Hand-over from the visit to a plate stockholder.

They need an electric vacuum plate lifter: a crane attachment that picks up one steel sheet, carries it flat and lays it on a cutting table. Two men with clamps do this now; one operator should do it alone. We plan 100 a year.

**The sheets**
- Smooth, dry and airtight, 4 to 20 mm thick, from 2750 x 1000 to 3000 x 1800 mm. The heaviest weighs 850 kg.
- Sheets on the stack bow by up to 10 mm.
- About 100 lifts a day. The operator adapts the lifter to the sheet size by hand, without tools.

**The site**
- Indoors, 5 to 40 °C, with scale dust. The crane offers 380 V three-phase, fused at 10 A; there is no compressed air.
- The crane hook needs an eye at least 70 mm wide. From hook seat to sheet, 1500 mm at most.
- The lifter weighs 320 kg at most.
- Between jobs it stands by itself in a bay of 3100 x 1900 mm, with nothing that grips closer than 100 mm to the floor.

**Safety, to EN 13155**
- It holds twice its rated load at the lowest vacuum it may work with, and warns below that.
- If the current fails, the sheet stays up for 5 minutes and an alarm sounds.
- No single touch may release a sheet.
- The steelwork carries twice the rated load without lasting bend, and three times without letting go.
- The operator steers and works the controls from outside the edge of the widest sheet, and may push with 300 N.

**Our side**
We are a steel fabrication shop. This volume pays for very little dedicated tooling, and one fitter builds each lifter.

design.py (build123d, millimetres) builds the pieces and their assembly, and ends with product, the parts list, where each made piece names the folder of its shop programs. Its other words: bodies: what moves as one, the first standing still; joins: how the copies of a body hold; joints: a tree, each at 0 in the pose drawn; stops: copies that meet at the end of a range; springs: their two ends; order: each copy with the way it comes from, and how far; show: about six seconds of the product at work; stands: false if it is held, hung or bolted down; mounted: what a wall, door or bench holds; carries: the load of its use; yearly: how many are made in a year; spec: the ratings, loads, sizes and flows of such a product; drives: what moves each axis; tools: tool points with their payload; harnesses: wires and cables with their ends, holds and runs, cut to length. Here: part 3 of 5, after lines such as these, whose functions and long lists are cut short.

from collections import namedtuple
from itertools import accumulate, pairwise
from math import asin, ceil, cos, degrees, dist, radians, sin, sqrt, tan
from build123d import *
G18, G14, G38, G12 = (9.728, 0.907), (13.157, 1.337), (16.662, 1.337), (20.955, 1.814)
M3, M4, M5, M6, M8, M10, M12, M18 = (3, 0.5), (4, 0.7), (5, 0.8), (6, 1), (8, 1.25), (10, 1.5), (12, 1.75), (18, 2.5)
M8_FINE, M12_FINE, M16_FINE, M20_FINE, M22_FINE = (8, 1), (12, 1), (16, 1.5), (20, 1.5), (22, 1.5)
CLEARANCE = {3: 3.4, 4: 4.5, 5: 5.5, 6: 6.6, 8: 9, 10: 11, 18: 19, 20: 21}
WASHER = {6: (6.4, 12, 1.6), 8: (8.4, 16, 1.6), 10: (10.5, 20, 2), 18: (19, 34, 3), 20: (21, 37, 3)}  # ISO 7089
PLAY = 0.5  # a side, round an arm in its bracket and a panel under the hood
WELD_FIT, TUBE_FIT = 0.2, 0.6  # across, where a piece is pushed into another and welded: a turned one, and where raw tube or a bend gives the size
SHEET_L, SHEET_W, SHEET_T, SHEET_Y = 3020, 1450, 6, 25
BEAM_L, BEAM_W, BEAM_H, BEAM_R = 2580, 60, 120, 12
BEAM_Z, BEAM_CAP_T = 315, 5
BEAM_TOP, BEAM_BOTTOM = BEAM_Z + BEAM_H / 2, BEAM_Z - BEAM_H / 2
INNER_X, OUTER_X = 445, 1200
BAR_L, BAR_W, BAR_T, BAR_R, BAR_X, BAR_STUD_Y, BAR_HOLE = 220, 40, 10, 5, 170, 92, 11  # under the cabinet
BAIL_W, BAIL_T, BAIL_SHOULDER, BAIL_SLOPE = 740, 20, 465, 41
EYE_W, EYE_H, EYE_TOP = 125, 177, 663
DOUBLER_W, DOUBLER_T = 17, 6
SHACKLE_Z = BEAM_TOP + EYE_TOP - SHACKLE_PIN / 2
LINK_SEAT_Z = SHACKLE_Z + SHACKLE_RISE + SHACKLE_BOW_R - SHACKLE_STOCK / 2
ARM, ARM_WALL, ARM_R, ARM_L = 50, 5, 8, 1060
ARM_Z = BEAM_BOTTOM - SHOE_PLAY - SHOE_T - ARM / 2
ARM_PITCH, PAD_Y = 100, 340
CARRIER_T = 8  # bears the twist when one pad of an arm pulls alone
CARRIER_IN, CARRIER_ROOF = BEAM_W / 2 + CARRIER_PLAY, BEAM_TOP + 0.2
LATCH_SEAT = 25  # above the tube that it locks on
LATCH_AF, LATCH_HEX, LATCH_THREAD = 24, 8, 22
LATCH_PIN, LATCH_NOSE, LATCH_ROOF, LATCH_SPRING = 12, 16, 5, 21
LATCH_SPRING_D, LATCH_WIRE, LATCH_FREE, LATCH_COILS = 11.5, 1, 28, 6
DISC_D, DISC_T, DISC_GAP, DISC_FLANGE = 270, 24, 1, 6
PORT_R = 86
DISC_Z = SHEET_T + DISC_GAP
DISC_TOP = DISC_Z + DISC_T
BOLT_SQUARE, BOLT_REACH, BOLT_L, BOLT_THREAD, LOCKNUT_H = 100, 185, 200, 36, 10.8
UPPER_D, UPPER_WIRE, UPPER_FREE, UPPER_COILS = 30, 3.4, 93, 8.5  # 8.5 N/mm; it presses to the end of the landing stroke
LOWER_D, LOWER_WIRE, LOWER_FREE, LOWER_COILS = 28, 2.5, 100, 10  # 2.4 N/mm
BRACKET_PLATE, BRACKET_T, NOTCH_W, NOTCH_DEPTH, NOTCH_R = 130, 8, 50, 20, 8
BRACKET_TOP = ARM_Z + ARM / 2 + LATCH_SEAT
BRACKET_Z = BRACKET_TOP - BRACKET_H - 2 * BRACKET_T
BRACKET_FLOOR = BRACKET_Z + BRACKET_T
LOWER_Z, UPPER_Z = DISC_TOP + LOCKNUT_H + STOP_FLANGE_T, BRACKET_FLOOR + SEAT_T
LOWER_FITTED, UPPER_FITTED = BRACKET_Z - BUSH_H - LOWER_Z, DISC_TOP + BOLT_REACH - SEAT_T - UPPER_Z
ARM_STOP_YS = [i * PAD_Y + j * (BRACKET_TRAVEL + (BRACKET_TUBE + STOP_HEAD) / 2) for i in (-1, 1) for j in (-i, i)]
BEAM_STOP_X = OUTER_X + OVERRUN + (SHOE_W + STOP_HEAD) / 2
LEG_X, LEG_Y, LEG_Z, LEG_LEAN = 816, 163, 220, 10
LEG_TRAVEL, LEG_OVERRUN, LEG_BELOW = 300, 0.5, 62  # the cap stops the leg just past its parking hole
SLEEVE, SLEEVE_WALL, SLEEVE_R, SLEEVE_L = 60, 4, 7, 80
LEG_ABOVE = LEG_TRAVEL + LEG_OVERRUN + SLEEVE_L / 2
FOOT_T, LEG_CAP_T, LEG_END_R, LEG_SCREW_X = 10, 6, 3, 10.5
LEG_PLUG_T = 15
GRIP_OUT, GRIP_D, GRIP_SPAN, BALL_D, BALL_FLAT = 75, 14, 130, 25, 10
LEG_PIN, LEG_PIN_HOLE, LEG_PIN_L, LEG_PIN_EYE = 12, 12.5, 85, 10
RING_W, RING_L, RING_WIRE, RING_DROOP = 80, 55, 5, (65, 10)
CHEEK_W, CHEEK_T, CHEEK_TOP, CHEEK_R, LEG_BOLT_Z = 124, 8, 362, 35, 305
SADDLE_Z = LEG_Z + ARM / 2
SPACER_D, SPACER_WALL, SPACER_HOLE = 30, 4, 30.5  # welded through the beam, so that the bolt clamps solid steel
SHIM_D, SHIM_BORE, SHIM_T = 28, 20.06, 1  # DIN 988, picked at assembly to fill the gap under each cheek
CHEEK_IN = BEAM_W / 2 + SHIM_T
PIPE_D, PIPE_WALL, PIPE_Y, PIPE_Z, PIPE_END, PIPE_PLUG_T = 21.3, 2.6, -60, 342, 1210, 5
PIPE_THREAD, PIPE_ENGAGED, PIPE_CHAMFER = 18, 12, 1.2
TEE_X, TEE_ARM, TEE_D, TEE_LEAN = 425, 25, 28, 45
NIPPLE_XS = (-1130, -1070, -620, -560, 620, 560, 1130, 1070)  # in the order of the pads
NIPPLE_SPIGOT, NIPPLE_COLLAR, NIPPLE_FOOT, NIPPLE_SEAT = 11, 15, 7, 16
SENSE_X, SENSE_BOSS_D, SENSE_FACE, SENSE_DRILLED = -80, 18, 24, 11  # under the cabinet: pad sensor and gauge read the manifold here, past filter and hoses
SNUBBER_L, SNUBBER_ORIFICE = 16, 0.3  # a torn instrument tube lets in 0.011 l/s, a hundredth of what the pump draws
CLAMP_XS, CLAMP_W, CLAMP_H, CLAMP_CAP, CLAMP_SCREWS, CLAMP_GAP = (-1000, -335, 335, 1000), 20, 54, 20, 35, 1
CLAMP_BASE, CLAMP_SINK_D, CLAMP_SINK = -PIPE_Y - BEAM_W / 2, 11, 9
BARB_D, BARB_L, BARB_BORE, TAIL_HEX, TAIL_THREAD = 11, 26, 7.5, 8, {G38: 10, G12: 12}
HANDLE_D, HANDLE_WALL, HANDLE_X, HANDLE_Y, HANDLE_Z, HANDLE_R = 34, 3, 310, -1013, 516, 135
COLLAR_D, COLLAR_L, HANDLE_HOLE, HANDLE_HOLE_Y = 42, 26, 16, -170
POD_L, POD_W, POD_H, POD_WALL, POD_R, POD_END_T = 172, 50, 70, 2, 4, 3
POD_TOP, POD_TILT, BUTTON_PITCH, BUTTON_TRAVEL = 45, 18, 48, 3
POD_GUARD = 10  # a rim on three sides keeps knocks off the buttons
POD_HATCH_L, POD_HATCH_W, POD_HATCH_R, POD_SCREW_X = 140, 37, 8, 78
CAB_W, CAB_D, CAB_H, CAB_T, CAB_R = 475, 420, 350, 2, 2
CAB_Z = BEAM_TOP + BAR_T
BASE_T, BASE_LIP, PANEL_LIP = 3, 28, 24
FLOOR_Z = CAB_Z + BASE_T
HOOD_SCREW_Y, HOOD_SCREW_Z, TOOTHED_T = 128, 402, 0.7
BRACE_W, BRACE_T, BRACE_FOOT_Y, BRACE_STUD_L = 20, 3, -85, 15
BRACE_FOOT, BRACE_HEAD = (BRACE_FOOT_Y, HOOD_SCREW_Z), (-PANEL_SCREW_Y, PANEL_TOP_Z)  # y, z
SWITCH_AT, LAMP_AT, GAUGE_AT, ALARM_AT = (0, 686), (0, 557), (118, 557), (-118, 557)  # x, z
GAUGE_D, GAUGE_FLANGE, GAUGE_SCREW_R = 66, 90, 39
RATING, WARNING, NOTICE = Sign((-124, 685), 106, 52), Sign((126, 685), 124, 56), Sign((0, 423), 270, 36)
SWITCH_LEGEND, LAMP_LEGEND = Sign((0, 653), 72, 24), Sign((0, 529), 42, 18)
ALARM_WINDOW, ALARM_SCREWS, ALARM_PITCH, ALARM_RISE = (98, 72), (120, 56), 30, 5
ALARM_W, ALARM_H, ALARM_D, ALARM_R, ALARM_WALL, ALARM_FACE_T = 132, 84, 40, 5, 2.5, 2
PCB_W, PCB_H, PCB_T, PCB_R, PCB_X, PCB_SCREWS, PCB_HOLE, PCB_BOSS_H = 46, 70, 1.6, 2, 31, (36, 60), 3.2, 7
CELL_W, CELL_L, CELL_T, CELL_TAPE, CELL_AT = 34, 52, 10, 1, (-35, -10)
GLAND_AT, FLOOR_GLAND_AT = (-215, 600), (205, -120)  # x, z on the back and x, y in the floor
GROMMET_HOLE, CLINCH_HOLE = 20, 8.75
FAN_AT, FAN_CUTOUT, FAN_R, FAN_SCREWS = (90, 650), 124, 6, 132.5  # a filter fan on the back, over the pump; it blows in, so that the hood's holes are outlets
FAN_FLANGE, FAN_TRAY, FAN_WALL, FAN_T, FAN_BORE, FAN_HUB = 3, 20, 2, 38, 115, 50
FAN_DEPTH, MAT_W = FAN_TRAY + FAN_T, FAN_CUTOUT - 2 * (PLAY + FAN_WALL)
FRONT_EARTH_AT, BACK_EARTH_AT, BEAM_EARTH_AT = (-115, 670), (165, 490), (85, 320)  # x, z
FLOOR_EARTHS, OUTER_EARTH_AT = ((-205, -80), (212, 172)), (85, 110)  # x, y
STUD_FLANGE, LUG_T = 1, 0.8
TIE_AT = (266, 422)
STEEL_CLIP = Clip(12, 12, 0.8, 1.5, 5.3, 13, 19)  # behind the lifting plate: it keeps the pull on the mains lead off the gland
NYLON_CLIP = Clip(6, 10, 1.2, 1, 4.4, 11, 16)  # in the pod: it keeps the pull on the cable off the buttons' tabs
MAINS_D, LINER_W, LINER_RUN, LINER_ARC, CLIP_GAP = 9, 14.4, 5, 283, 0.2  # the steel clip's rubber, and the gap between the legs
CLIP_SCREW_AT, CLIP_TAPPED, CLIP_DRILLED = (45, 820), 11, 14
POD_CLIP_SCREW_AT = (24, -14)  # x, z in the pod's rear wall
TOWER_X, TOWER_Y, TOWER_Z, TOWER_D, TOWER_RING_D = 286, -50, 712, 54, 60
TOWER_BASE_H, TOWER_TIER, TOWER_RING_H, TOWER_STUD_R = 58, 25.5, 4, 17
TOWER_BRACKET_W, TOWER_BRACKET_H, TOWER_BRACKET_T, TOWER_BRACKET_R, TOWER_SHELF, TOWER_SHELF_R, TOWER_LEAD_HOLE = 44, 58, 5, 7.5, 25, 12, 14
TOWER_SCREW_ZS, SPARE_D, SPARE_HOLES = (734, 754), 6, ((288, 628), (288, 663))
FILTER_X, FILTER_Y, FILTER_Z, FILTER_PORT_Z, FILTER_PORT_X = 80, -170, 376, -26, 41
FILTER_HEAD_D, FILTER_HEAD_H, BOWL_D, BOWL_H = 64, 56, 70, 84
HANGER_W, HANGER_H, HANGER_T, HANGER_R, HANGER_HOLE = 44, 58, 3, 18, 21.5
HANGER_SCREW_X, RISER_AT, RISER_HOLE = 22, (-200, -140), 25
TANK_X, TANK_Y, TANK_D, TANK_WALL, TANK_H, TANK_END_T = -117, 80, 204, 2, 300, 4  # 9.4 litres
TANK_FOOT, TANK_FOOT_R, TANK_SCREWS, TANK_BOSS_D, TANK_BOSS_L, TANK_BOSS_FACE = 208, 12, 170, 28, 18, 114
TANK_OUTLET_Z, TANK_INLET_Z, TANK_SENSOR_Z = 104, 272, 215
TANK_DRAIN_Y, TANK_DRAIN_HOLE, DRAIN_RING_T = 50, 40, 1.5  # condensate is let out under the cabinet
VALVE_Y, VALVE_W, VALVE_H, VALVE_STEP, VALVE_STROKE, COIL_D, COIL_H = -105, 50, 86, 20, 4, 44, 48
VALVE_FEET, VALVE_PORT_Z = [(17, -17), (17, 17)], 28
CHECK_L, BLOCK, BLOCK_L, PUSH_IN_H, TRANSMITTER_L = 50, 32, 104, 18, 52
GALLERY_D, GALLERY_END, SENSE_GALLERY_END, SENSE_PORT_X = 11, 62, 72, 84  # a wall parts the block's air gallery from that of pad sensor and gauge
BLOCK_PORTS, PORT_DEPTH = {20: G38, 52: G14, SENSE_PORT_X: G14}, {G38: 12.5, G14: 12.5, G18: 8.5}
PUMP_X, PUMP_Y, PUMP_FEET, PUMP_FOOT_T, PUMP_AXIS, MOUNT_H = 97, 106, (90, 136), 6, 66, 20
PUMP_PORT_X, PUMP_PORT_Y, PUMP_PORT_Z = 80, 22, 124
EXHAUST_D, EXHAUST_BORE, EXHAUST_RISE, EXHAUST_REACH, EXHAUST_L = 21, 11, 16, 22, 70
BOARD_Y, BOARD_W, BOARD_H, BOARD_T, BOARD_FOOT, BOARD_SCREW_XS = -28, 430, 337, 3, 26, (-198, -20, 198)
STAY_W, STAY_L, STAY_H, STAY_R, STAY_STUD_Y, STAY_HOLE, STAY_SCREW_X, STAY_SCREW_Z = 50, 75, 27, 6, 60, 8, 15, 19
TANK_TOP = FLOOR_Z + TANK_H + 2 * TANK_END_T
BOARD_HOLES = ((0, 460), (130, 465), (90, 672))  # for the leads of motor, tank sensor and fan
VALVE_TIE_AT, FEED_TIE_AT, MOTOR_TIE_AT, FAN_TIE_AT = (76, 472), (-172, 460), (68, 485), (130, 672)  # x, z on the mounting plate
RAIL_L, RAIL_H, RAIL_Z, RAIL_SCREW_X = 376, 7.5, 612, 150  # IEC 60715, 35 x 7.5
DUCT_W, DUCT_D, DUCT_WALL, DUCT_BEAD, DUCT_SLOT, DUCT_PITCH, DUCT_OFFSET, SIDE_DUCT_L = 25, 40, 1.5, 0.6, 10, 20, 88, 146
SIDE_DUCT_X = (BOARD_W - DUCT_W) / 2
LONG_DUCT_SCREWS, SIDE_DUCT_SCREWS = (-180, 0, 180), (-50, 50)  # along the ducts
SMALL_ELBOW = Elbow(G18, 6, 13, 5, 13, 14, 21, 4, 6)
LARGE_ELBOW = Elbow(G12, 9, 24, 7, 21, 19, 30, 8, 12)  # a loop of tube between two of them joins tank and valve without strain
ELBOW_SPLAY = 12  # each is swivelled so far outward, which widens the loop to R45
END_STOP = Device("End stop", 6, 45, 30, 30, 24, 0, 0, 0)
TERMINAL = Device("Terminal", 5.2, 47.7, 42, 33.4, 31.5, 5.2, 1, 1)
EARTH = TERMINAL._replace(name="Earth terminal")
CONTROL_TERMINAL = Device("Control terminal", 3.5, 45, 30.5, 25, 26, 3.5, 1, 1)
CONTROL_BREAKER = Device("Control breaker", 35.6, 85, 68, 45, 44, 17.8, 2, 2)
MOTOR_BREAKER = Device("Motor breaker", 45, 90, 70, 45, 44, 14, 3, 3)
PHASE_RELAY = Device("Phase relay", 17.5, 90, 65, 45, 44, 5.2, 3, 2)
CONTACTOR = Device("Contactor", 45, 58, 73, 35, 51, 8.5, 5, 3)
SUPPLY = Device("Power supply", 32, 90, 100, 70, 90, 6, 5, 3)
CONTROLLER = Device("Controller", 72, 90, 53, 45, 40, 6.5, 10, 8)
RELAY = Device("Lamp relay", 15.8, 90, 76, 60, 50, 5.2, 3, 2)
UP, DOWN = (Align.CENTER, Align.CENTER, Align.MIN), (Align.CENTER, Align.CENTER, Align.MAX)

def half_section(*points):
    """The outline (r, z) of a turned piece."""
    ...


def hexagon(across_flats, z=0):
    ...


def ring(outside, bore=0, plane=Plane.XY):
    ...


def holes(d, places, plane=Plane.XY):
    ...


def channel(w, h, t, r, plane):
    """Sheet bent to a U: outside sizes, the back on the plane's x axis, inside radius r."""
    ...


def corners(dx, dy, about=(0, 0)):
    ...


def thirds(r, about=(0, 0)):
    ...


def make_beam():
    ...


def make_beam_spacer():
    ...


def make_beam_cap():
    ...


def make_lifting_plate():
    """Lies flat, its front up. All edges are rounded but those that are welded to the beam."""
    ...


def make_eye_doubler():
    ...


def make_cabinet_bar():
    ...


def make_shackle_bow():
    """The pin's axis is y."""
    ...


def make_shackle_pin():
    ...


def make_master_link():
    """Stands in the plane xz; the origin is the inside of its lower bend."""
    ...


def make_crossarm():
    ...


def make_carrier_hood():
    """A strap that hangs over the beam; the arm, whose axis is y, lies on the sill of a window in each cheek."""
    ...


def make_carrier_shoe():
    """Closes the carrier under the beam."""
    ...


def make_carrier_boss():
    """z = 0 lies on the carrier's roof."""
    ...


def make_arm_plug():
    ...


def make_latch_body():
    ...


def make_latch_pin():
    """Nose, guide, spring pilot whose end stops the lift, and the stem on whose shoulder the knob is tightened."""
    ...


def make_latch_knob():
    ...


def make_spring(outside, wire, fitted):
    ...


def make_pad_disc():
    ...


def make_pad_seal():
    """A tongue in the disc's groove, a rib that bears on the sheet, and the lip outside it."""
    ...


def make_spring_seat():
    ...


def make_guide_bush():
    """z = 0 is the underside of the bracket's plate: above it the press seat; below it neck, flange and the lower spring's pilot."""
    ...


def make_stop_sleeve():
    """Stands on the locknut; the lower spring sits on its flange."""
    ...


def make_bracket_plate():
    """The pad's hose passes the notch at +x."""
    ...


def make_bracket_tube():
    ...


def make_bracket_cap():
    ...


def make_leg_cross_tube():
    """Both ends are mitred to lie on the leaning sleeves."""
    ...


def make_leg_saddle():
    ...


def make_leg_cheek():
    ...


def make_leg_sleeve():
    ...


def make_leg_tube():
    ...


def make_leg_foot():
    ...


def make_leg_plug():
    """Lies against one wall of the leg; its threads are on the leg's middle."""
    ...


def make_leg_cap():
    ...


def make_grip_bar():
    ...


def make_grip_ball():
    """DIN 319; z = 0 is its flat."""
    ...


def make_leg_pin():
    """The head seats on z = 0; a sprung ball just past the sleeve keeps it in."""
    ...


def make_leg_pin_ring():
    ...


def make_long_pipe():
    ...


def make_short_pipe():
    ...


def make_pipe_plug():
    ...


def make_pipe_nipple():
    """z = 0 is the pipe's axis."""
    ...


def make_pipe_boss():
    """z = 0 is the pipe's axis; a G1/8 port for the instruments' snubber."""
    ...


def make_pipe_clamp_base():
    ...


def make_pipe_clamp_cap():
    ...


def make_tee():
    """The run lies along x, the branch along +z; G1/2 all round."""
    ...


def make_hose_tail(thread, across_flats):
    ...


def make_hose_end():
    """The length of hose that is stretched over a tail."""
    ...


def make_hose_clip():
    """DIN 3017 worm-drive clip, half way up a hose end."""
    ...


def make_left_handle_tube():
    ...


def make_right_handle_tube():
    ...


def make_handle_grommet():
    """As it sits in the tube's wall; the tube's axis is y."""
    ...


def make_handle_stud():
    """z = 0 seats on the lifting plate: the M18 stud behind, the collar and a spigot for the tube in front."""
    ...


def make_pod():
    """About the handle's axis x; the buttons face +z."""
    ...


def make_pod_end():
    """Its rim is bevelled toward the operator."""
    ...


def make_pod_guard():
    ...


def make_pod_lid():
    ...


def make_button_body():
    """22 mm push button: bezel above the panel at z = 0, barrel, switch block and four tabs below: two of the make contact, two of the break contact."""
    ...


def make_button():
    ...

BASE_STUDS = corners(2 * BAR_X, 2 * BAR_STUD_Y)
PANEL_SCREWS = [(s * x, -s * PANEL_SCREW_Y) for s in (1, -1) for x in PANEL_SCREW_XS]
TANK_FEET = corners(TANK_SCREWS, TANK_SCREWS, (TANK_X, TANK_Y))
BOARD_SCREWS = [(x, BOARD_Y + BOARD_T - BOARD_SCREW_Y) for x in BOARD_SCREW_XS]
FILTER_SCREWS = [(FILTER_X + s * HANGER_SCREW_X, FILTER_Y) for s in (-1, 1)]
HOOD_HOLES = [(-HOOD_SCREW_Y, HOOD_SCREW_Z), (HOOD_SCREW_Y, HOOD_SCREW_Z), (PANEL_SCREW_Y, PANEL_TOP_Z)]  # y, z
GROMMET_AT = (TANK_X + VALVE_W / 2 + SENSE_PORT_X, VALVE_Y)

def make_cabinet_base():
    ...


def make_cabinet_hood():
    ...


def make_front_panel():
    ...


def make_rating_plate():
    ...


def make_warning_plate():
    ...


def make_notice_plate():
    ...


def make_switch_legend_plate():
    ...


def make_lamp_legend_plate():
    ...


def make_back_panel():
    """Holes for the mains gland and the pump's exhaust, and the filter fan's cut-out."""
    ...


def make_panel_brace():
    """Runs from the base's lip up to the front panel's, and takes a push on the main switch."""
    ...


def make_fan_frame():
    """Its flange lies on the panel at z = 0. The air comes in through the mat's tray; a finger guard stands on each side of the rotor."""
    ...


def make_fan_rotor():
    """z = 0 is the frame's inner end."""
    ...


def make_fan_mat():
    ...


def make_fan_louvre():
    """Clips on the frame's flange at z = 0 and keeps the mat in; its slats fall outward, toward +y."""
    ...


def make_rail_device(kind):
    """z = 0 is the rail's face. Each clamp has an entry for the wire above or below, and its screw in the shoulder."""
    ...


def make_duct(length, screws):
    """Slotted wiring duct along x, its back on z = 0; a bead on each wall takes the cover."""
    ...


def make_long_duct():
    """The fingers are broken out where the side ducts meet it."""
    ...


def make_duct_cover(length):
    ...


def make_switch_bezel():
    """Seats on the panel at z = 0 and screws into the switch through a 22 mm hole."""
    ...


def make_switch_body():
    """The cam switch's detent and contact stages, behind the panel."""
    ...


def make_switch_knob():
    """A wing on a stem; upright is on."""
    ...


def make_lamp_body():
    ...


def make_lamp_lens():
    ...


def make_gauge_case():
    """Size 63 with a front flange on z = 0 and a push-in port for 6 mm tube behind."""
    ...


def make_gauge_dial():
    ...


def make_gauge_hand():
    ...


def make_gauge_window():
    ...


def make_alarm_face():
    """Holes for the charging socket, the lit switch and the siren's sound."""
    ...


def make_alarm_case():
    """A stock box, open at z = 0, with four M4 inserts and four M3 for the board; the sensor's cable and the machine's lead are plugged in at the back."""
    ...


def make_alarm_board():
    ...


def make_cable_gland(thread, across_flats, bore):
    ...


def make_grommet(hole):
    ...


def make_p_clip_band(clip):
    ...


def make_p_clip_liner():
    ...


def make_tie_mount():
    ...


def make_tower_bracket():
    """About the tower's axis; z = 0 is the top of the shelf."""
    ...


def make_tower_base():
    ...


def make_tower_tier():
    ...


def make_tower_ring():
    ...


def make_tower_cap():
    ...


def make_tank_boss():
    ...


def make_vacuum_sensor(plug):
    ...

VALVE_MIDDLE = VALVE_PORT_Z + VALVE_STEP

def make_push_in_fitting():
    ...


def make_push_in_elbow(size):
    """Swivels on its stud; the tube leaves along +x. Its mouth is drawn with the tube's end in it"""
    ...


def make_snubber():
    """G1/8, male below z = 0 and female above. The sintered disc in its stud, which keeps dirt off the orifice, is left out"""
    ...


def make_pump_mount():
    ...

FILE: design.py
def make_filter_head():
    """Air enters at +x, passes down outside the element and leaves from its middle at -x."""
    ports = Plane.YZ.shift_origin((0, 0, FILTER_PORT_Z))
    with BuildPart() as head:
        Cylinder(FILTER_HEAD_D / 2, FILTER_HEAD_H + 10, align=DOWN)
        fillet(head.edges().sort_by(Axis.Z)[-1], 5)
        extrude(ring(34, 0, ports), FILTER_PORT_X, both=True)
        for side in (-1, 1):
            extrude(ring(G12[0], 0, ports.offset(side * FILTER_PORT_X)), -side * (PIPE_ENGAGED + 4), mode=Mode.SUBTRACT)
        extrude(ring(12, 0, ports), -FILTER_PORT_X, mode=Mode.SUBTRACT)
        extrude(ring(12, 0, ports.offset(13)), FILTER_PORT_X, mode=Mode.SUBTRACT)
        extrude(ring(14, 0, Plane.XY.offset(FILTER_PORT_Z + 7)), -FILTER_HEAD_H, mode=Mode.SUBTRACT)
        extrude(holes(10, [(19, 0)], Plane.XY.offset(FILTER_PORT_Z)), -25, mode=Mode.SUBTRACT)
        extrude(ring(FILTER_HEAD_D - 5, 40, Plane.XY.offset(FILTER_PORT_Z - 17)), -FILTER_HEAD_H, mode=Mode.SUBTRACT)
    return head.part


def make_filter_bowl():
    top, r, inside = -FILTER_HEAD_H, BOWL_D / 2, FILTER_HEAD_D / 2
    with BuildPart() as bowl:
        revolve(half_section((0, top - BOWL_H), (r - 2, top - BOWL_H), (r, top - 14), (r + 4, top - 14), (r + 4, top), (inside, top), (inside, top - 14), (inside - 2, top - BOWL_H + 3), (0, top - BOWL_H + 3)), Axis.Z)
        fillet(bowl.edges().filter_by(GeomType.CIRCLE).sort_by(Axis.Z)[1], 7)
        fillet(bowl.edges().filter_by(GeomType.CIRCLE).sort_by(Axis.Z)[0], 10)
    return bowl.part


def make_filter_element():
    """A sintered cup: all air passes its porous wall."""
    rim = Plane.XY.offset(-FILTER_HEAD_H - 10)
    with BuildPart() as element:
        extrude(ring(44, 0, rim), 22 - BOWL_H)
        extrude(ring(32, 0, rim), 26 - BOWL_H, mode=Mode.SUBTRACT)
    return element.part


def make_filter_hanger():
    """Its back lies under the cabinet's floor at z = 0; the filter's hose tails are screwed in through its cheeks."""
    back = Plane((0, 0, 0), x_dir=(1, 0, 0), z_dir=(0, 1, 0))
    with BuildPart() as hanger:
        extrude(channel(2 * (FILTER_PORT_X + HANGER_T), HANGER_H, HANGER_T, HANGER_T, back), HANGER_W / 2, both=True)
        fillet(hanger.edges().filter_by(Axis.X).group_by(Axis.Z)[0], HANGER_R)
        extrude(holes(HANGER_HOLE, [(0, FILTER_Z + FILTER_PORT_Z - CAB_Z)], Plane.YZ), 2 * FILTER_PORT_X, both=True, mode=Mode.SUBTRACT)
        extrude(holes(CLEARANCE[6], [(-HANGER_SCREW_X, 0), (HANGER_SCREW_X, 0)]), -HANGER_T, mode=Mode.SUBTRACT)
    return hanger.part


# ---------------------------------------------------------------- Fasteners and the load

def make_cap_screw(d, length):
    """ISO 4762."""
    head, key = {6: (10, 5), 20: (30, 17)}[d]
    with BuildPart() as screw:
        revolve(half_section((0, -length), (d / 2 - 0.6, -length), (d / 2, 0.6 - length), (d / 2, 0), (head / 2, 0), (head / 2, 0.9 * d), (head / 2 - 0.1 * d, d), (0, d)), Axis.Z)
        extrude(hexagon(key, d), -0.55 * d, mode=Mode.SUBTRACT)
    return screw.part


def make_hexagon_bolt(d, length):
    """ISO 4014 and 4017."""
    with BuildPart() as bolt:
        add(make_nut(0, *{10: (16, 6.4), 12: (18, 7.5)}[d]))
        Cylinder(d / 2, length, align=DOWN)
        chamfer(bolt.edges().sort_by(Axis.Z)[0], 0.6)
    return bolt.part


def make_button_screw(d, length):
    """ISO 7380."""
    head, height, key = {3: (5.7, 1.65, 2), 4: (7.6, 2.2, 2.5), 5: (9.5, 2.75, 3), 6: (10.5, 3.3, 4)}[d]
    with BuildPart() as screw:
        with BuildSketch(Plane.XZ):
            with BuildLine():
                outline = Polyline((0.6 * key, height), (0, height), (0, -length), (d / 2 - 0.5, -length), (d / 2, 0.5 - length), (d / 2, 0), (head / 2, 0), (head / 2, 0.15 * height))
                RadiusArc(outline @ 0, outline @ 1, head / 2)
            make_face()
        revolve(axis=Axis.Z)
        extrude(hexagon(key, height), -0.6 * height, mode=Mode.SUBTRACT)
    return screw.part


def make_nut(d, across_flats, height):
    r, edge = across_flats / 2, 0.06 * across_flats
    with BuildPart() as nut:
        revolve(half_section((d / 2, 0), (r, 0), (1.2 * r, edge), (1.2 * r, height - edge), (r, height), (d / 2, height)), Axis.Z)
        extrude(hexagon(across_flats + 0.02), height, mode=Mode.INTERSECT)
    return nut.part


def make_nylon_nut(d, across_flats, height, overall):
    """The nylon ring in its crown locks it."""
    with BuildPart() as nut:
        add(make_nut(d, across_flats, height))
        revolve(half_section((d / 2, height), (0.47 * across_flats, height), (0.4 * across_flats, overall), (d / 2, overall)), Axis.Z)
    return nut.part


def make_shim_ring():
    with BuildPart() as shim:
        extrude(ring(SHIM_D, SHIM_BORE), SHIM_T)
    return shim.part


def make_washer(d):
    bore, outside, t = WASHER[d]
    with BuildPart() as washer:
        extrude(ring(outside, bore), t)
    return washer.part


def make_toothed_washer():
    """DIN 6797 A."""
    with BuildPart() as washer:
        with BuildSketch():
            add(ring(11, 6.4))
            with PolarLocations(5.5, 8):
                Rectangle(2.4, 1.4, mode=Mode.SUBTRACT)
        extrude(amount=TOOTHED_T)
    return washer.part


def make_clinch_nut():
    with BuildPart() as nut:
        extrude(ring(11, M6[0]), 4)
        extrude(ring(CLINCH_HOLE, M6[0]), -0.9)
    return nut.part


def make_weld_stud(thread, length):
    """ISO 13918."""
    with BuildPart() as stud:
        Cylinder(thread[0] / 2, length, align=UP)
        Cylinder({M6: 7.5, M8: 9}[thread] / 2, STUD_FLANGE, align=UP)
    return stud.part


def make_clinch_stud():
    """Its head is pressed flush into the sheet's outer face at z = 0."""
    with BuildPart() as stud:
        Cylinder(M5[0] / 2, BRACE_STUD_L, align=UP)
        chamfer(stud.edges().sort_by(Axis.Z)[-1], 0.6)
    return stud.part


def make_steel_sheet():
    with BuildPart() as sheet:
        Box(SHEET_L, SHEET_W, SHEET_T, align=UP)
    return sheet.part


# ---------------------------------------------------------------- Places

FRONT, REAR, RIGHT, LEFT, UNDER, TURNED = Rot(90, 0, 0), Rot(-90, 0, 0), Rot(0, 90, 0), Rot(0, -90, 0), Rot(180, 0, 0), Rot(0, 0, 180)
SIDES = (-1, 1)
OUTWARD = {-1: LEFT, 1: RIGHT}


def on_wall(place, y, facing):
    """A place (x, z) on the upright face at y."""
    return Pos(place[0], y, place[1]) * facing


def on_front(place):
    return on_wall(place, -CAB_D / 2, FRONT)


def over_washer(place, d):
    return place * Pos(0, 0, WASHER[d][2])


# Arms count from the left; pads and legs likewise, front before rear
ARM_XS = (-OUTER_X, -INNER_X, INNER_X, OUTER_X)
PAD_XYS = [(x, s * PAD_Y) for x in ARM_XS for s in SIDES]
BOLT_XYS = [xy for pad in PAD_XYS for xy in corners(BOLT_SQUARE, BOLT_SQUARE, pad)]
DISCS = [Pos(x, y, DISC_Z) * Rot(0, 0, 0 if nipple > x else 180) for (x, y), nipple in zip(PAD_XYS, NIPPLE_XS)]  # each port toward its nipple
LATCHES = [Pos(x, y, BRACKET_TOP) for x, y in PAD_XYS] + [Pos(x, 0, BEAM_TOP + LATCH_SEAT) for x in ARM_XS]
LEG_SIDES = [(i, j) for i in SIDES for j in SIDES]
LEGS = [Pos(i * LEG_X, j * LEG_Y, LEG_Z) * Rot(0, 0, 90 + 90 * j) * Rot(-LEG_LEAN, 0, 0) for i, j in LEG_SIDES]
LEG_SCREWS = [leg * Pos(s * LEG_SCREW_X, 0, LEG_ABOVE + LEG_CAP_T) for leg in LEGS for s in SIDES]
GRIPS = [leg * Pos(0, -GRIP_OUT, LEG_ABOVE + LEG_CAP_T / 2) for leg in LEGS]
BALLS = [grip * OUTWARD[s] * Pos(0, 0, GRIP_SPAN / 2 - BALL_FLAT) for grip in GRIPS for s in SIDES]
LEG_PINS = [Pos(i * (LEG_X + SLEEVE / 2), j * LEG_Y, LEG_Z) * OUTWARD[i] for i, j in LEG_SIDES]
LEG_BOLTS = [Pos(s * LEG_X, -CHEEK_IN - CHEEK_T, LEG_BOLT_Z) * FRONT for s in SIDES]
LEG_NUTS = [Pos(s * LEG_X, CHEEK_IN + CHEEK_T, LEG_BOLT_Z) * REAR for s in SIDES]

PIPE = Pos(0, PIPE_Y, PIPE_Z)
TEE = PIPE * Pos(TEE_X, 0, 0) * Rot(180 - TEE_LEAN, 0, 0)
NIPPLES = [PIPE * Pos(x, 0, 0) for x in NIPPLE_XS]
PIPE_BOSS = PIPE * Pos(SENSE_X, 0, 0) * FRONT
SNUBBER = PIPE_BOSS * Pos(0, 0, SENSE_FACE)
SENSE_ELBOW = SNUBBER * Pos(0, 0, SNUBBER_L)
HANDLE_NUTS = [Pos(s * HANDLE_X, BAIL_T / 2, HANDLE_Z) * REAR for s in SIDES]
POD = Pos(0, HANDLE_Y, HANDLE_Z) * Rot(POD_TILT, 0, 0)
BUTTONS = [POD * Pos(k * BUTTON_PITCH, 0, POD_TOP) for k in (0, -1, 1)]  # green, then the two red
TOWER = Pos(TOWER_X, TOWER_Y, TOWER_Z)
TIERS = [TOWER * Pos(0, 0, TOWER_BASE_H + k * TOWER_TIER) for k in range(6)]

SWITCH, LAMP, GAUGE, ALARM = (on_front(place) for place in (SWITCH_AT, LAMP_AT, GAUGE_AT, ALARM_AT))
BEHIND = Pos(0, 0, -CAB_T) * UNDER  # a nut behind a panel
ALARM_SWITCH, ALARM_SOCKET = ALARM * Pos(0, 0, -CAB_T), ALARM * Pos(-ALARM_PITCH, ALARM_RISE, -CAB_T)
ALARM_FLOOR = ALARM * Pos(0, 0, ALARM_WALL - ALARM_D - ALARM_FACE_T - CAB_T)
PCB, CELL = ALARM_FLOOR * Pos(PCB_X, 0, PCB_BOSS_H), ALARM_FLOOR * Pos(*CELL_AT, CELL_TAPE)
SIREN = ALARM * Pos(ALARM_PITCH, ALARM_RISE, -CAB_T - ALARM_FACE_T)
HOOD_SCREWS = [Pos(s * CAB_W / 2, y, z) * OUTWARD[s] for y, z in HOOD_HOLES for s in SIDES]  # four into the base, two into the back panel
BASE_NUTS = [  # each on the side away from its screw's head
    *(Pos(x, y, CAB_Z) * UNDER for x, y in TANK_FEET + BOARD_SCREWS), *(Pos(x, y, FLOOR_Z) for x, y in FILTER_SCREWS), *(screw * Pos(0, 0, -BASE_T) * BEHIND for screw in HOOD_SCREWS[:4]),
]
LIP_X = CAB_W / 2 - CAB_T - BASE_T  # the inside of the lips of base and front panel
BRACES = [Plane((s * LIP_X, *BRACE_FOOT), x_dir=Vector(0, *BRACE_HEAD) - Vector(0, *BRACE_FOOT), z_dir=(-s, 0, 0)).location for s in SIDES]
BRACE_ENDS = [Pos(s * LIP_X, y, z) * OUTWARD[-s] for y, z in (BRACE_FOOT, BRACE_HEAD) for s in SIDES]
GLAND, FLOOR_GLAND = on_wall(GLAND_AT, CAB_D / 2, REAR), Pos(*FLOOR_GLAND_AT, FLOOR_Z)
FAN = on_wall(FAN_AT, CAB_D / 2, REAR)
GAUGE_READING = 189  # degrees from zero at 70 kPa
TANK, VALVE = Pos(TANK_X, TANK_Y, FLOOR_Z), Pos(TANK_X, VALVE_Y, FLOOR_Z)
TANK_OUTLET = TANK * Pos(0, -TANK_BOSS_FACE, TANK_OUTLET_Z) * FRONT
LOOP_ELBOWS = [TANK_OUTLET * Rot(0, 0, ELBOW_SPLAY), VALVE * Pos(0, VALVE_W / 2, VALVE_PORT_Z) * REAR * Rot(0, 0, ELBOW_SPLAY)]
TANK_INLET, TANK_SENSOR = (TANK * Pos(TANK_BOSS_FACE, 0, z) * RIGHT for z in (TANK_INLET_Z, TANK_SENSOR_Z))
TANK_DRAIN = TANK * Pos(0, TANK_DRAIN_Y, TANK_END_T - TANK_BOSS_L) * UNDER
CONNECTOR = VALVE * Pos(VALVE_W / 2, 0, VALVE_MIDDLE)
TAPS = [CONNECTOR * Pos(x, 0, BLOCK / 2) for x in BLOCK_PORTS] + [CONNECTOR * Pos(BLOCK_L, 0, 0) * RIGHT, CONNECTOR * Pos(SENSE_PORT_X, 0, -BLOCK / 2) * UNDER]
PUMP = Pos(PUMP_X, PUMP_Y, FLOOR_Z + MOUNT_H)
PUMP_INLET, PUMP_OUTLET = (PUMP * Pos(PUMP_PORT_X, s * PUMP_PORT_Y, PUMP_PORT_Z) for s in SIDES)
EXHAUST = PUMP_OUTLET * Pos(0, EXHAUST_REACH, EXHAUST_RISE) * REAR
FILTER = Pos(FILTER_X, FILTER_Y, FILTER_Z)
SMALL_TAILS = [disc * Pos(PORT_R, 0, DISC_T) for disc in DISCS] + [TAPS[0] * Rot(0, 0, -30), TANK_INLET * Pos(0, 0, CHECK_L), PUMP_INLET]
LARGE_TAILS = [TEE * Pos(0, 0, TEE_ARM) * TURNED, *(FILTER * Pos(s * (FILTER_PORT_X + HANGER_T), 0, FILTER_PORT_Z) * OUTWARD[s] * Rot(0, 0, -90) for s in (1, -1))]
HOSE_ENDS = [tail * Pos(0, 0, TAIL_HEX) for tail in SMALL_TAILS + LARGE_TAILS] + [nipple * Pos(0, 0, NIPPLE_SEAT) * Rot(0, 0, 180 * (k in (1, 3, 4, 6))) for k, nipple in enumerate(NIPPLES)]

STAY = Pos(TANK_X, BOARD_Y + BOARD_T, TANK_TOP)
STAY_NUT = STAY * Pos(0, STAY_STUD_Y, BOARD_T)
RAIL = Pos(0, BOARD_Y, RAIL_Z) * FRONT

ROW = [END_STOP, *[TERMINAL] * 3, *[EARTH] * 3, CONTROL_BREAKER, MOTOR_BREAKER, PHASE_RELAY, CONTACTOR, SUPPLY, CONTROLLER, RELAY, *[CONTROL_TERMINAL] * 19, END_STOP]
ROW_XS = [end - device.w / 2 - sum(d.w for d in ROW) / 2 for device, end in zip(ROW, accumulate(d.w for d in ROW))]
LONG_DUCTS = [RAIL * turn * Pos(0, -DUCT_OFFSET) for turn in (Rot(), TURNED)]  # lower, upper
SIDE_DUCTS = [RAIL * Pos(s * SIDE_DUCT_X, 0) * Rot(0, 0, 90) for s in SIDES]
BOARD_GROMMETS = [on_wall(place, BOARD_Y + BOARD_T, FRONT) for place in BOARD_HOLES]
EARTH_STUDS = [
    *(Pos(x, y, FLOOR_Z) for x, y in FLOOR_EARTHS), on_wall(FRONT_EARTH_AT, CAB_T - CAB_D / 2, REAR), on_wall(BACK_EARTH_AT, CAB_D / 2 - CAB_T, FRONT),
    Pos(*OUTER_EARTH_AT, CAB_Z) * UNDER, on_wall(BEAM_EARTH_AT, BEAM_W / 2, REAR),
]
EARTH_LUGS = [over_washer(stud * Pos(0, 0, STUD_FLANGE), 6) for stud in EARTH_STUDS]
MAINS_CLIP = on_wall(CLIP_SCREW_AT, BAIL_T / 2, REAR) * Pos(-STEEL_CLIP.screw, 0)
POD_CLIP = POD * on_wall(POD_CLIP_SCREW_AT, POD_W / 2 - POD_WALL, FRONT) * Rot(0, 0, -90) * Pos(-NYLON_CLIP.screw, 0)
TIES = {  # one on the lifting plate, four on the mounting plate
    "tower": on_wall(TIE_AT, -BAIL_T / 2, FRONT),
    "valve": on_wall(VALVE_TIE_AT, BOARD_Y, FRONT) * Rot(0, 0, 90),
    "feed": on_wall(FEED_TIE_AT, BOARD_Y, FRONT),
    "motor": on_wall(MOTOR_TIE_AT, BOARD_Y + BOARD_T, REAR) * Rot(0, 0, 90),
    "fan": on_wall(FAN_TIE_AT, BOARD_Y + BOARD_T, REAR) * Rot(0, 0, 90),
}


def on_rail(kind):
    return [RAIL * Pos(x, 0, RAIL_H) for device, x in zip(ROW, ROW_XS) if device == kind]


if __name__ == "__main__":
    beam_cap, spacer, shim, doubler, cabinet_bar = make_beam_cap(), make_beam_spacer(), make_shim_ring(), make_eye_doubler(), make_cabinet_bar()
    crossarm, arm_plug, stop_screw = make_crossarm(), make_arm_plug(), make_cap_screw(6, 10)
    hood, shoe, boss = make_carrier_hood(), make_carrier_shoe(), make_carrier_boss()
    latch_body, latch_pin, latch_knob, latch_spring = make_latch_body(), make_latch_pin(), make_latch_knob(), make_spring(LATCH_SPRING_D, LATCH_WIRE, LATCH_SPRING)
    disc, seal, seat, bush = make_pad_disc(), make_pad_seal(), make_spring_seat(), make_guide_bush()
    upper_spring, lower_spring = make_spring(UPPER_D, UPPER_WIRE, UPPER_FITTED), make_spring(LOWER_D, LOWER_WIRE, LOWER_FITTED)
    guide_bolt, locknut, stop_sleeve = make_hexagon_bolt(12, BOLT_L), make_nut(12, 18, LOCKNUT_H), make_stop_sleeve()
    bracket_plate, bracket_tube, bracket_cap = make_bracket_plate(), make_bracket_tube(), make_bracket_cap()
    cross_tube, saddle, leg_cheek, sleeve = make_leg_cross_tube(), make_leg_saddle(), make_leg_cheek(), make_leg_sleeve()
    leg_tube, foot, leg_plug, leg_cap, grip_bar, ball = make_leg_tube(), make_leg_foot(), make_leg_plug(), make_leg_cap(), make_grip_bar(), make_grip_ball()
    leg_pin, pin_ring, leg_bolt, leg_nut, grip_screw = make_leg_pin(), make_leg_pin_ring(), make_cap_screw(20, 110), make_nylon_nut(20, 30, 18, 24), make_hexagon_bolt(10, 30)
    pipe_plug, nipple, clamp_base, clamp_cap, clamp_screw = make_pipe_plug(), make_pipe_nipple(), make_pipe_clamp_base(), make_pipe_clamp_cap(), make_cap_screw(6, 50)
    small_tail, large_tail, hose_end, hose_clip = make_hose_tail(G38, 19), make_hose_tail(G12, 24), make_hose_end(), make_hose_clip()
    handle_stud, handle_nut, pod_end, button_body, button = make_handle_stud(), make_nylon_nut(18, 27, 15.8, 20), make_pod_end(), make_button_body(), make_button()
    tier, tower_ring, tank_port, sensor, mount = make_tower_tier(), make_tower_ring(), make_tank_boss(), make_vacuum_sensor(M12_FINE), make_pump_mount()
    terminal, end_stop, clinch_nut, weld_stud, device_nut = make_rail_device(TERMINAL), make_rail_device(END_STOP), make_clinch_nut(), make_weld_stud(M8, 25), make_nut(22, 26, 4)
    screw_4x6, screw_4x8, screw_4x12 = (make_button_screw(4, length) for length in (6, 8, 12))
    screw_5x6, screw_5x10, screw_5x16 = (make_button_screw(5, length) for length in (6, 10, 16))
    screw_6x10, screw_6x12 = (make_button_screw(6, length) for length in (10, 12))
    nut_4, nut_6, nut_8 = make_nut(4, 7, 3.2), make_nylon_nut(6, 10, 5.2, 7), make_nylon_nut(8, 13, 6.8, 9.2)
    washer, toothed_washer, tie_mount = {d: make_washer(d) for d in WASHER}, make_toothed_washer(), make_tie_mount()
    long_duct, long_cover, side_duct, side_cover = make_long_duct(), make_duct_cover(BOARD_W), make_duct(SIDE_DUCT_L, SIDE_DUCT_SCREWS), make_duct_cover(SIDE_DUCT_L)
    grommet, stud_6, board_screw, loop_elbow = make_grommet(GROMMET_HOLE), make_weld_stud(M6, 16), make_button_screw(3, 6), make_push_in_elbow(LARGE_ELBOW)
    brace, clinch_stud, nut_5, control_terminal, tube_fitting = make_panel_brace(), make_clinch_stud(), make_nylon_nut(5, 8, 4.7, 6.2), make_rail_device(CONTROL_TERMINAL), make_push_in_fitting()
    eye_z = BEAM_TOP + EYE_TOP - EYE_W / 2

    assembly = Compound(children=[
        Pos(0, 0, BEAM_Z) * make_beam(),  # Beam-1
        *[Pos(s * BEAM_L / 2, 0, BEAM_Z) * OUTWARD[s] * beam_cap for s in SIDES],  # Beam cap
        *[Pos(s * LEG_X, 0, LEG_BOLT_Z - (SPACER_HOLE - SPACER_D) / 2) * FRONT * spacer for s in SIDES],  # Beam spacer
        Pos(0, BAIL_T / 2, BEAM_TOP) * FRONT * make_lifting_plate(),  # Lifting plate-1
        *[Pos(0, y, eye_z) * FRONT * doubler for y in (-BAIL_T / 2, BAIL_T / 2 + DOUBLER_T)],  # Eye doubler
        *[Pos(s * BAR_X, 0, BEAM_TOP) * cabinet_bar for s in SIDES],  # Cabinet bar
        Pos(0, 0, SHACKLE_Z) * TURNED * make_shackle_bow(),  # Shackle bow-1
        Pos(0, 0, SHACKLE_Z) * REAR * make_shackle_pin(),  # Shackle pin-1
        Pos(0, 0, LINK_SEAT_Z) * make_master_link(),  # Master link-1

        *[Pos(x, 0, ARM_Z) * crossarm for x in ARM_XS],  # Crossarm
        *[Pos(x, 0, ARM_Z) * hood for x in ARM_XS],  # Carrier hood
        *[Pos(x, TUBE_FIT / 2, ARM_Z + ARM / 2) * shoe for x in ARM_XS],  # Carrier shoe
        *[Pos(x, 0, CARRIER_ROOF + CARRIER_T) * boss for x in ARM_XS],  # Carrier boss
        *[Pos(x, s * ARM_L / 2, ARM_Z) * Rot(-90 * s, 0, 0) * arm_plug for x in ARM_XS for s in SIDES],  # Arm plug
        *[Pos(x, y, ARM_Z - ARM / 2) * UNDER * stop_screw for x in ARM_XS for y in ARM_STOP_YS],  # Arm stop screw
        *[Pos(s * BEAM_STOP_X, 0, BEAM_BOTTOM) * UNDER * stop_screw for s in SIDES],  # Beam stop screw
        *[place * latch_body for place in LATCHES],  # Latch body
        *[place * latch_pin for place in LATCHES],  # Latch pin
        *[place * Pos(0, 0, LATCH_ROOF - LATCH_SPRING) * latch_spring for place in LATCHES],  # Latch spring
        *[place * Pos(0, 0, LATCH_HEX) * latch_knob for place in LATCHES],  # Latch knob

        *[place * Pos(0, 0, BRACKET_Z - DISC_Z) * bracket_plate for place in DISCS],  # Bracket plate
        *[Pos(x, y, BRACKET_FLOOR) * bracket_tube for x, y in PAD_XYS],  # Bracket tube
        *[Pos(x, y, BRACKET_TOP - BRACKET_T) * bracket_cap for x, y in PAD_XYS],  # Bracket cap
        *[Pos(x, y, BRACKET_Z) * bush for x, y in BOLT_XYS],  # Guide bush
        *[place * disc for place in DISCS],  # Pad disc
        *[place * seal for place in DISCS],  # Pad seal
        *[Pos(x, y, DISC_TOP + BOLT_REACH) * guide_bolt for x, y in BOLT_XYS],  # Guide bolt
        *[Pos(x, y, DISC_TOP) * locknut for x, y in BOLT_XYS],  # Locknut
        *[Pos(x, y, DISC_TOP + LOCKNUT_H) * stop_sleeve for x, y in BOLT_XYS],  # Stop sleeve
        *[Pos(x, y, BRACKET_FLOOR) * seat for x, y in BOLT_XYS],  # Spring seat
        *[Pos(x, y, DISC_TOP + BOLT_REACH) * UNDER * seat for x, y in BOLT_XYS],  # Spring seat
        *[Pos(x, y, LOWER_Z) * lower_spring for x, y in BOLT_XYS],  # Lower spring
        *[Pos(x, y, UPPER_Z) * upper_spring for x, y in BOLT_XYS],  # Upper spring

        *[Pos(s * LEG_X, 0, LEG_Z) * cross_tube for s in SIDES],  # Leg cross tube
        *[Pos(s * LEG_X, 0, SADDLE_Z) * saddle for s in SIDES],  # Leg saddle
        *[Pos(s * LEG_X, y, SADDLE_Z) * FRONT * leg_cheek for s in SIDES for y in (-CHEEK_IN, CHEEK_IN + CHEEK_T)],  # Leg cheek
        *[place * sleeve for place in LEGS],  # Leg sleeve
        *[over_washer(place, 20) * leg_bolt for place in LEG_BOLTS],  # Leg frame bolt
        *[over_washer(place, 20) * leg_nut for place in LEG_NUTS],  # Nut M20
        *[place * washer[20] for place in LEG_BOLTS + LEG_NUTS],  # Washer M20
        *[place * Pos(0, 0, -CHEEK_T - SHIM_T) * shim for place in LEG_BOLTS + LEG_NUTS],  # Shim ring
        *[place * leg_tube for place in LEGS],  # Leg tube
        *[place * Pos(0, 0, -LEG_BELOW - FOOT_T) * foot for place in LEGS],  # Leg foot
        *[place * Pos(0, 0, LEG_ABOVE - LEG_PLUG_T) * leg_plug for place in LEGS],  # Leg plug
        *[place * Pos(0, 0, LEG_ABOVE) * leg_cap for place in LEGS],  # Leg cap
        *[place * RIGHT * grip_bar for place in GRIPS],  # Grip bar
        *[place * ball for place in BALLS],  # Grip ball
        *[place * washer[10] for place in LEG_SCREWS],  # Washer M10
        *[over_washer(place, 10) * grip_screw for place in LEG_SCREWS],  # Grip screw
        *[place * leg_pin for place in LEG_PINS],  # Leg pin
        *[place * Pos(0, 0, LEG_PIN_EYE) * Rot(0, i * RING_DROOP[i > 0], 0) * pin_ring for place, (i, _) in zip(LEG_PINS, LEG_SIDES)],  # Leg pin ring

        PIPE * make_long_pipe(),  # Long pipe-1
        PIPE * make_short_pipe(),  # Short pipe-1
        TEE * make_tee(),  # Tee-1
        *[PIPE * Pos(s * PIPE_END, 0, 0) * OUTWARD[s] * pipe_plug for s in SIDES],  # Pipe plug
        *[place * nipple for place in NIPPLES],  # Pipe nipple
        PIPE_BOSS * make_pipe_boss(),  # Pipe boss-1
        SNUBBER * make_snubber(),  # Snubber-1
        SENSE_ELBOW * make_push_in_elbow(SMALL_ELBOW),  # Tube elbow-1
        *[PIPE * Pos(x, 0, 0) * REAR * clamp_base for x in CLAMP_XS],  # Pipe clamp base
        *[PIPE * Pos(x, 0, 0) * FRONT * clamp_cap for x in CLAMP_XS],  # Pipe clamp cap
        *[PIPE * Pos(x, CLAMP_SINK - CLAMP_CAP - CLAMP_GAP, s * CLAMP_SCREWS / 2) * FRONT * clamp_screw for x in CLAMP_XS for s in SIDES],  # Clamp screw
        *[place * small_tail for place in SMALL_TAILS],  # Hose tail
        *[place * large_tail for place in LARGE_TAILS],  # Feed tail
        *[place * hose_end for place in HOSE_ENDS],  # Hose end
        *[place * hose_clip for place in HOSE_ENDS],  # Hose clip

        Pos(0, 0, HANDLE_Z) * make_left_handle_tube(),  # Left handle tube-1
        Pos(0, 0, HANDLE_Z) * make_right_handle_tube(),  # Right handle tube-1
        Pos(HANDLE_X, HANDLE_HOLE_Y, HANDLE_Z) * make_handle_grommet(),  # Handle grommet-1
        *[Pos(s * HANDLE_X, -BAIL_T / 2, HANDLE_Z) * FRONT * handle_stud for s in SIDES],  # Handle stud
        *[place * washer[18] for place in HANDLE_NUTS],  # Washer M18
        *[over_washer(place, 18) * handle_nut for place in HANDLE_NUTS],  # Nut M18
        POD * make_pod(),  # Pod-1
        *[POD * Pos(x, 0, 0) * Plane.YZ.location * pod_end for x in (-POD_L / 2 - POD_END_T, POD_L / 2)],  # Pod end
        POD * Pos(0, (POD_W - POD_END_T) / 2 - POD_R, POD_TOP + POD_GUARD / 2) * make_pod_guard(),  # Pod guard-1
        POD * Pos(0, 0, POD_TOP - POD_H - POD_WALL) * make_pod_lid(),  # Pod lid-1
        *[POD * Pos(s * POD_SCREW_X, 0, POD_TOP - POD_H - POD_WALL) * UNDER * screw_4x6 for s in SIDES],  # Pod screw
        *[place * button_body for place in BUTTONS],  # Button body
        *[place * Pos(0, 0, -POD_WALL) * UNDER * device_nut for place in BUTTONS],  # Button nut
        BUTTONS[0] * button,  # Green button-1
        *[place * button for place in BUTTONS[1:]],  # Red button
        POD_CLIP * make_p_clip_band(NYLON_CLIP),  # Pod clip-1
        POD_CLIP * Pos(NYLON_CLIP.screw, 0, -POD_WALL) * UNDER * screw_4x12,  # Pod clip screw-1
        POD_CLIP * Pos(NYLON_CLIP.screw, 0, 2 * NYLON_CLIP.t + CLIP_GAP) * nut_4,  # Pod clip nut-1

        TOWER * make_tower_bracket(),  # Tower bracket-1
        *[Pos(TOWER_X, -BAIL_T / 2 - TOWER_BRACKET_T, z) * FRONT * screw_5x16 for z in TOWER_SCREW_ZS],  # Tower screw
        TOWER * make_tower_base(),  # Tower base-1
        *[TOWER * Pos(x, y, -TOWER_BRACKET_T) * UNDER * nut_4 for x, y in thirds(-TOWER_STUD_R)],  # Nut M4
        *[place * tier for place in TIERS[:2]],  # Tower white tier
        TIERS[2] * tier,  # Tower green tier-1
        *[place * tier for place in TIERS[3:5]],  # Tower red tier
        *[place * Pos(0, 0, -TOWER_RING_H) * tower_ring for place in TIERS[1:]],  # Tower ring
        TIERS[5] * make_tower_cap(),  # Tower cap-1
        *[place * tie_mount for place in TIES.values()],  # Tie mount
        MAINS_CLIP * make_p_clip_band(STEEL_CLIP),  # Mains clip-1
        MAINS_CLIP * make_p_clip_liner(),  # Mains clip liner-1
        MAINS_CLIP * Pos(STEEL_CLIP.screw, 0, 2 * STEEL_CLIP.t + CLIP_GAP) * screw_5x10,  # Clip screw-1

        Pos(0, 0, CAB_Z) * make_cabinet_base(),  # Cabinet base-1
        *[place * clinch_nut for place in BASE_NUTS],  # Base clinch nut
        *[Pos(x, y, CAB_Z) * UNDER * weld_stud for x, y in BASE_STUDS],  # Weld stud
        *[Pos(x, y, BEAM_TOP) * UNDER * washer[8] for x, y in BASE_STUDS],  # Washer M8
        *[over_washer(Pos(x, y, BEAM_TOP) * UNDER, 8) * nut_8 for x, y in BASE_STUDS],  # Nut M8
        Pos(0, 0, CAB_Z) * make_cabinet_hood(),  # Cabinet hood-1
        *[place * toothed_washer for place in HOOD_SCREWS],  # Hood washer
        *[place * Pos(0, 0, TOOTHED_T) * screw_6x10 for place in HOOD_SCREWS],  # Hood screw
        Pos(0, -CAB_D / 2, FLOOR_Z) * make_front_panel(),  # Front panel-1
        on_front(RATING.at) * make_rating_plate(),  # Rating plate-1
        on_front(WARNING.at) * make_warning_plate(),  # Warning plate-1
        on_front(NOTICE.at) * make_notice_plate(),  # Notice plate-1
        on_front(SWITCH_LEGEND.at) * make_switch_legend_plate(),  # Switch legend plate-1
        on_front(LAMP_LEGEND.at) * make_lamp_legend_plate(),  # Lamp legend plate-1
        Pos(0, CAB_D / 2, FLOOR_Z) * TURNED * make_back_panel(),  # Back panel-1
        *[Pos(x, y, FLOOR_Z + CAB_T) * clinch_nut for x, y in PANEL_SCREWS],  # Clinch nut
        *[screw * Pos(0, 0, -CAB_T - PLAY) * BEHIND * clinch_nut for screw in HOOD_SCREWS[4:]],  # Clinch nut
        *[Pos(x, y, CAB_Z) * UNDER * screw_6x10 for x, y in PANEL_SCREWS],  # Panel screw
        *[place * brace for place in BRACES],  # Panel brace
        *[place * Pos(0, 0, -t) * clinch_stud for place, t in zip(BRACE_ENDS, (BASE_T, BASE_T, CAB_T, CAB_T))],  # Brace stud
        *[place * Pos(0, 0, BRACE_T) * nut_5 for place in BRACE_ENDS],  # Brace nut
        FAN * make_fan_frame(),  # Fan frame-1
        FAN * Pos(0, 0, -FAN_DEPTH) * make_fan_rotor(),  # Fan rotor-1
        FAN * Pos(0, 0, FAN_FLANGE) * make_fan_mat(),  # Fan filter mat-1
        FAN * Pos(0, 0, FAN_FLANGE) * make_fan_louvre(),  # Fan louvre-1
        *[FAN * Pos(x, y, FAN_FLANGE) * screw_4x12 for x, y in corners(FAN_SCREWS, FAN_SCREWS)],  # Fan screw
        *[FAN * Pos(x, y) * BEHIND * nut_4 for x, y in corners(FAN_SCREWS, FAN_SCREWS)],  # Fan nut
        GLAND * make_cable_gland(M16_FINE, 19, MAINS_D),  # Cable gland-1
        GLAND * BEHIND * make_nut(16, 22, 5),  # Gland nut-1
        FLOOR_GLAND * make_cable_gland(M20_FINE, 25, 11),  # Floor gland-1
        FLOOR_GLAND * Pos(0, 0, -BASE_T) * UNDER * make_nut(20, 26, 5),  # Floor gland nut-1
        Pos(*GROMMET_AT, CAB_Z) * grommet,  # Grommet-1
        *[place * stud_6 for place in EARTH_STUDS],  # Earth stud
        *[place * Pos(0, 0, STUD_FLANGE) * washer[6] for place in EARTH_STUDS],  # Earth washer
        *[place * Pos(0, 0, LUG_T) * washer[6] for place in EARTH_LUGS],  # Earth washer
        *[over_washer(place * Pos(0, 0, LUG_T), 6) * nut_6 for place in EARTH_LUGS],  # Earth nut

        SWITCH * make_switch_bezel(),  # Main switch bezel-1
        SWITCH * make_switch_body(),  # Main switch body-1
        SWITCH * make_switch_knob(),  # Main switch knob-1
        LAMP * make_lamp_body(),  # Power lamp body-1
        LAMP * make_lamp_lens(),  # Power lamp lens-1
        LAMP * BEHIND * device_nut,  # Power lamp nut-1
        GAUGE * make_gauge_case(),  # Gauge case-1
        GAUGE * make_gauge_dial(),  # Gauge dial-1
        GAUGE * Rot(0, 0, GAUGE_READING - 135) * make_gauge_hand(),  # Gauge hand-1
        GAUGE * make_gauge_window(),  # Gauge window-1
        *[GAUGE * Pos(x, y, 2) * screw_4x8 for x, y in thirds(GAUGE_SCREW_R)],  # Gauge screw
        *[GAUGE * Pos(x, y) * BEHIND * nut_4 for x, y in thirds(GAUGE_SCREW_R)],  # Gauge nut
        ALARM * Pos(0, 0, -CAB_T - ALARM_FACE_T) * make_alarm_face(),  # Alarm face-1
        ALARM * Pos(0, 0, -CAB_T - ALARM_FACE_T) * make_alarm_case(),  # Alarm case-1
        PCB * make_alarm_board(),  # Alarm board-1
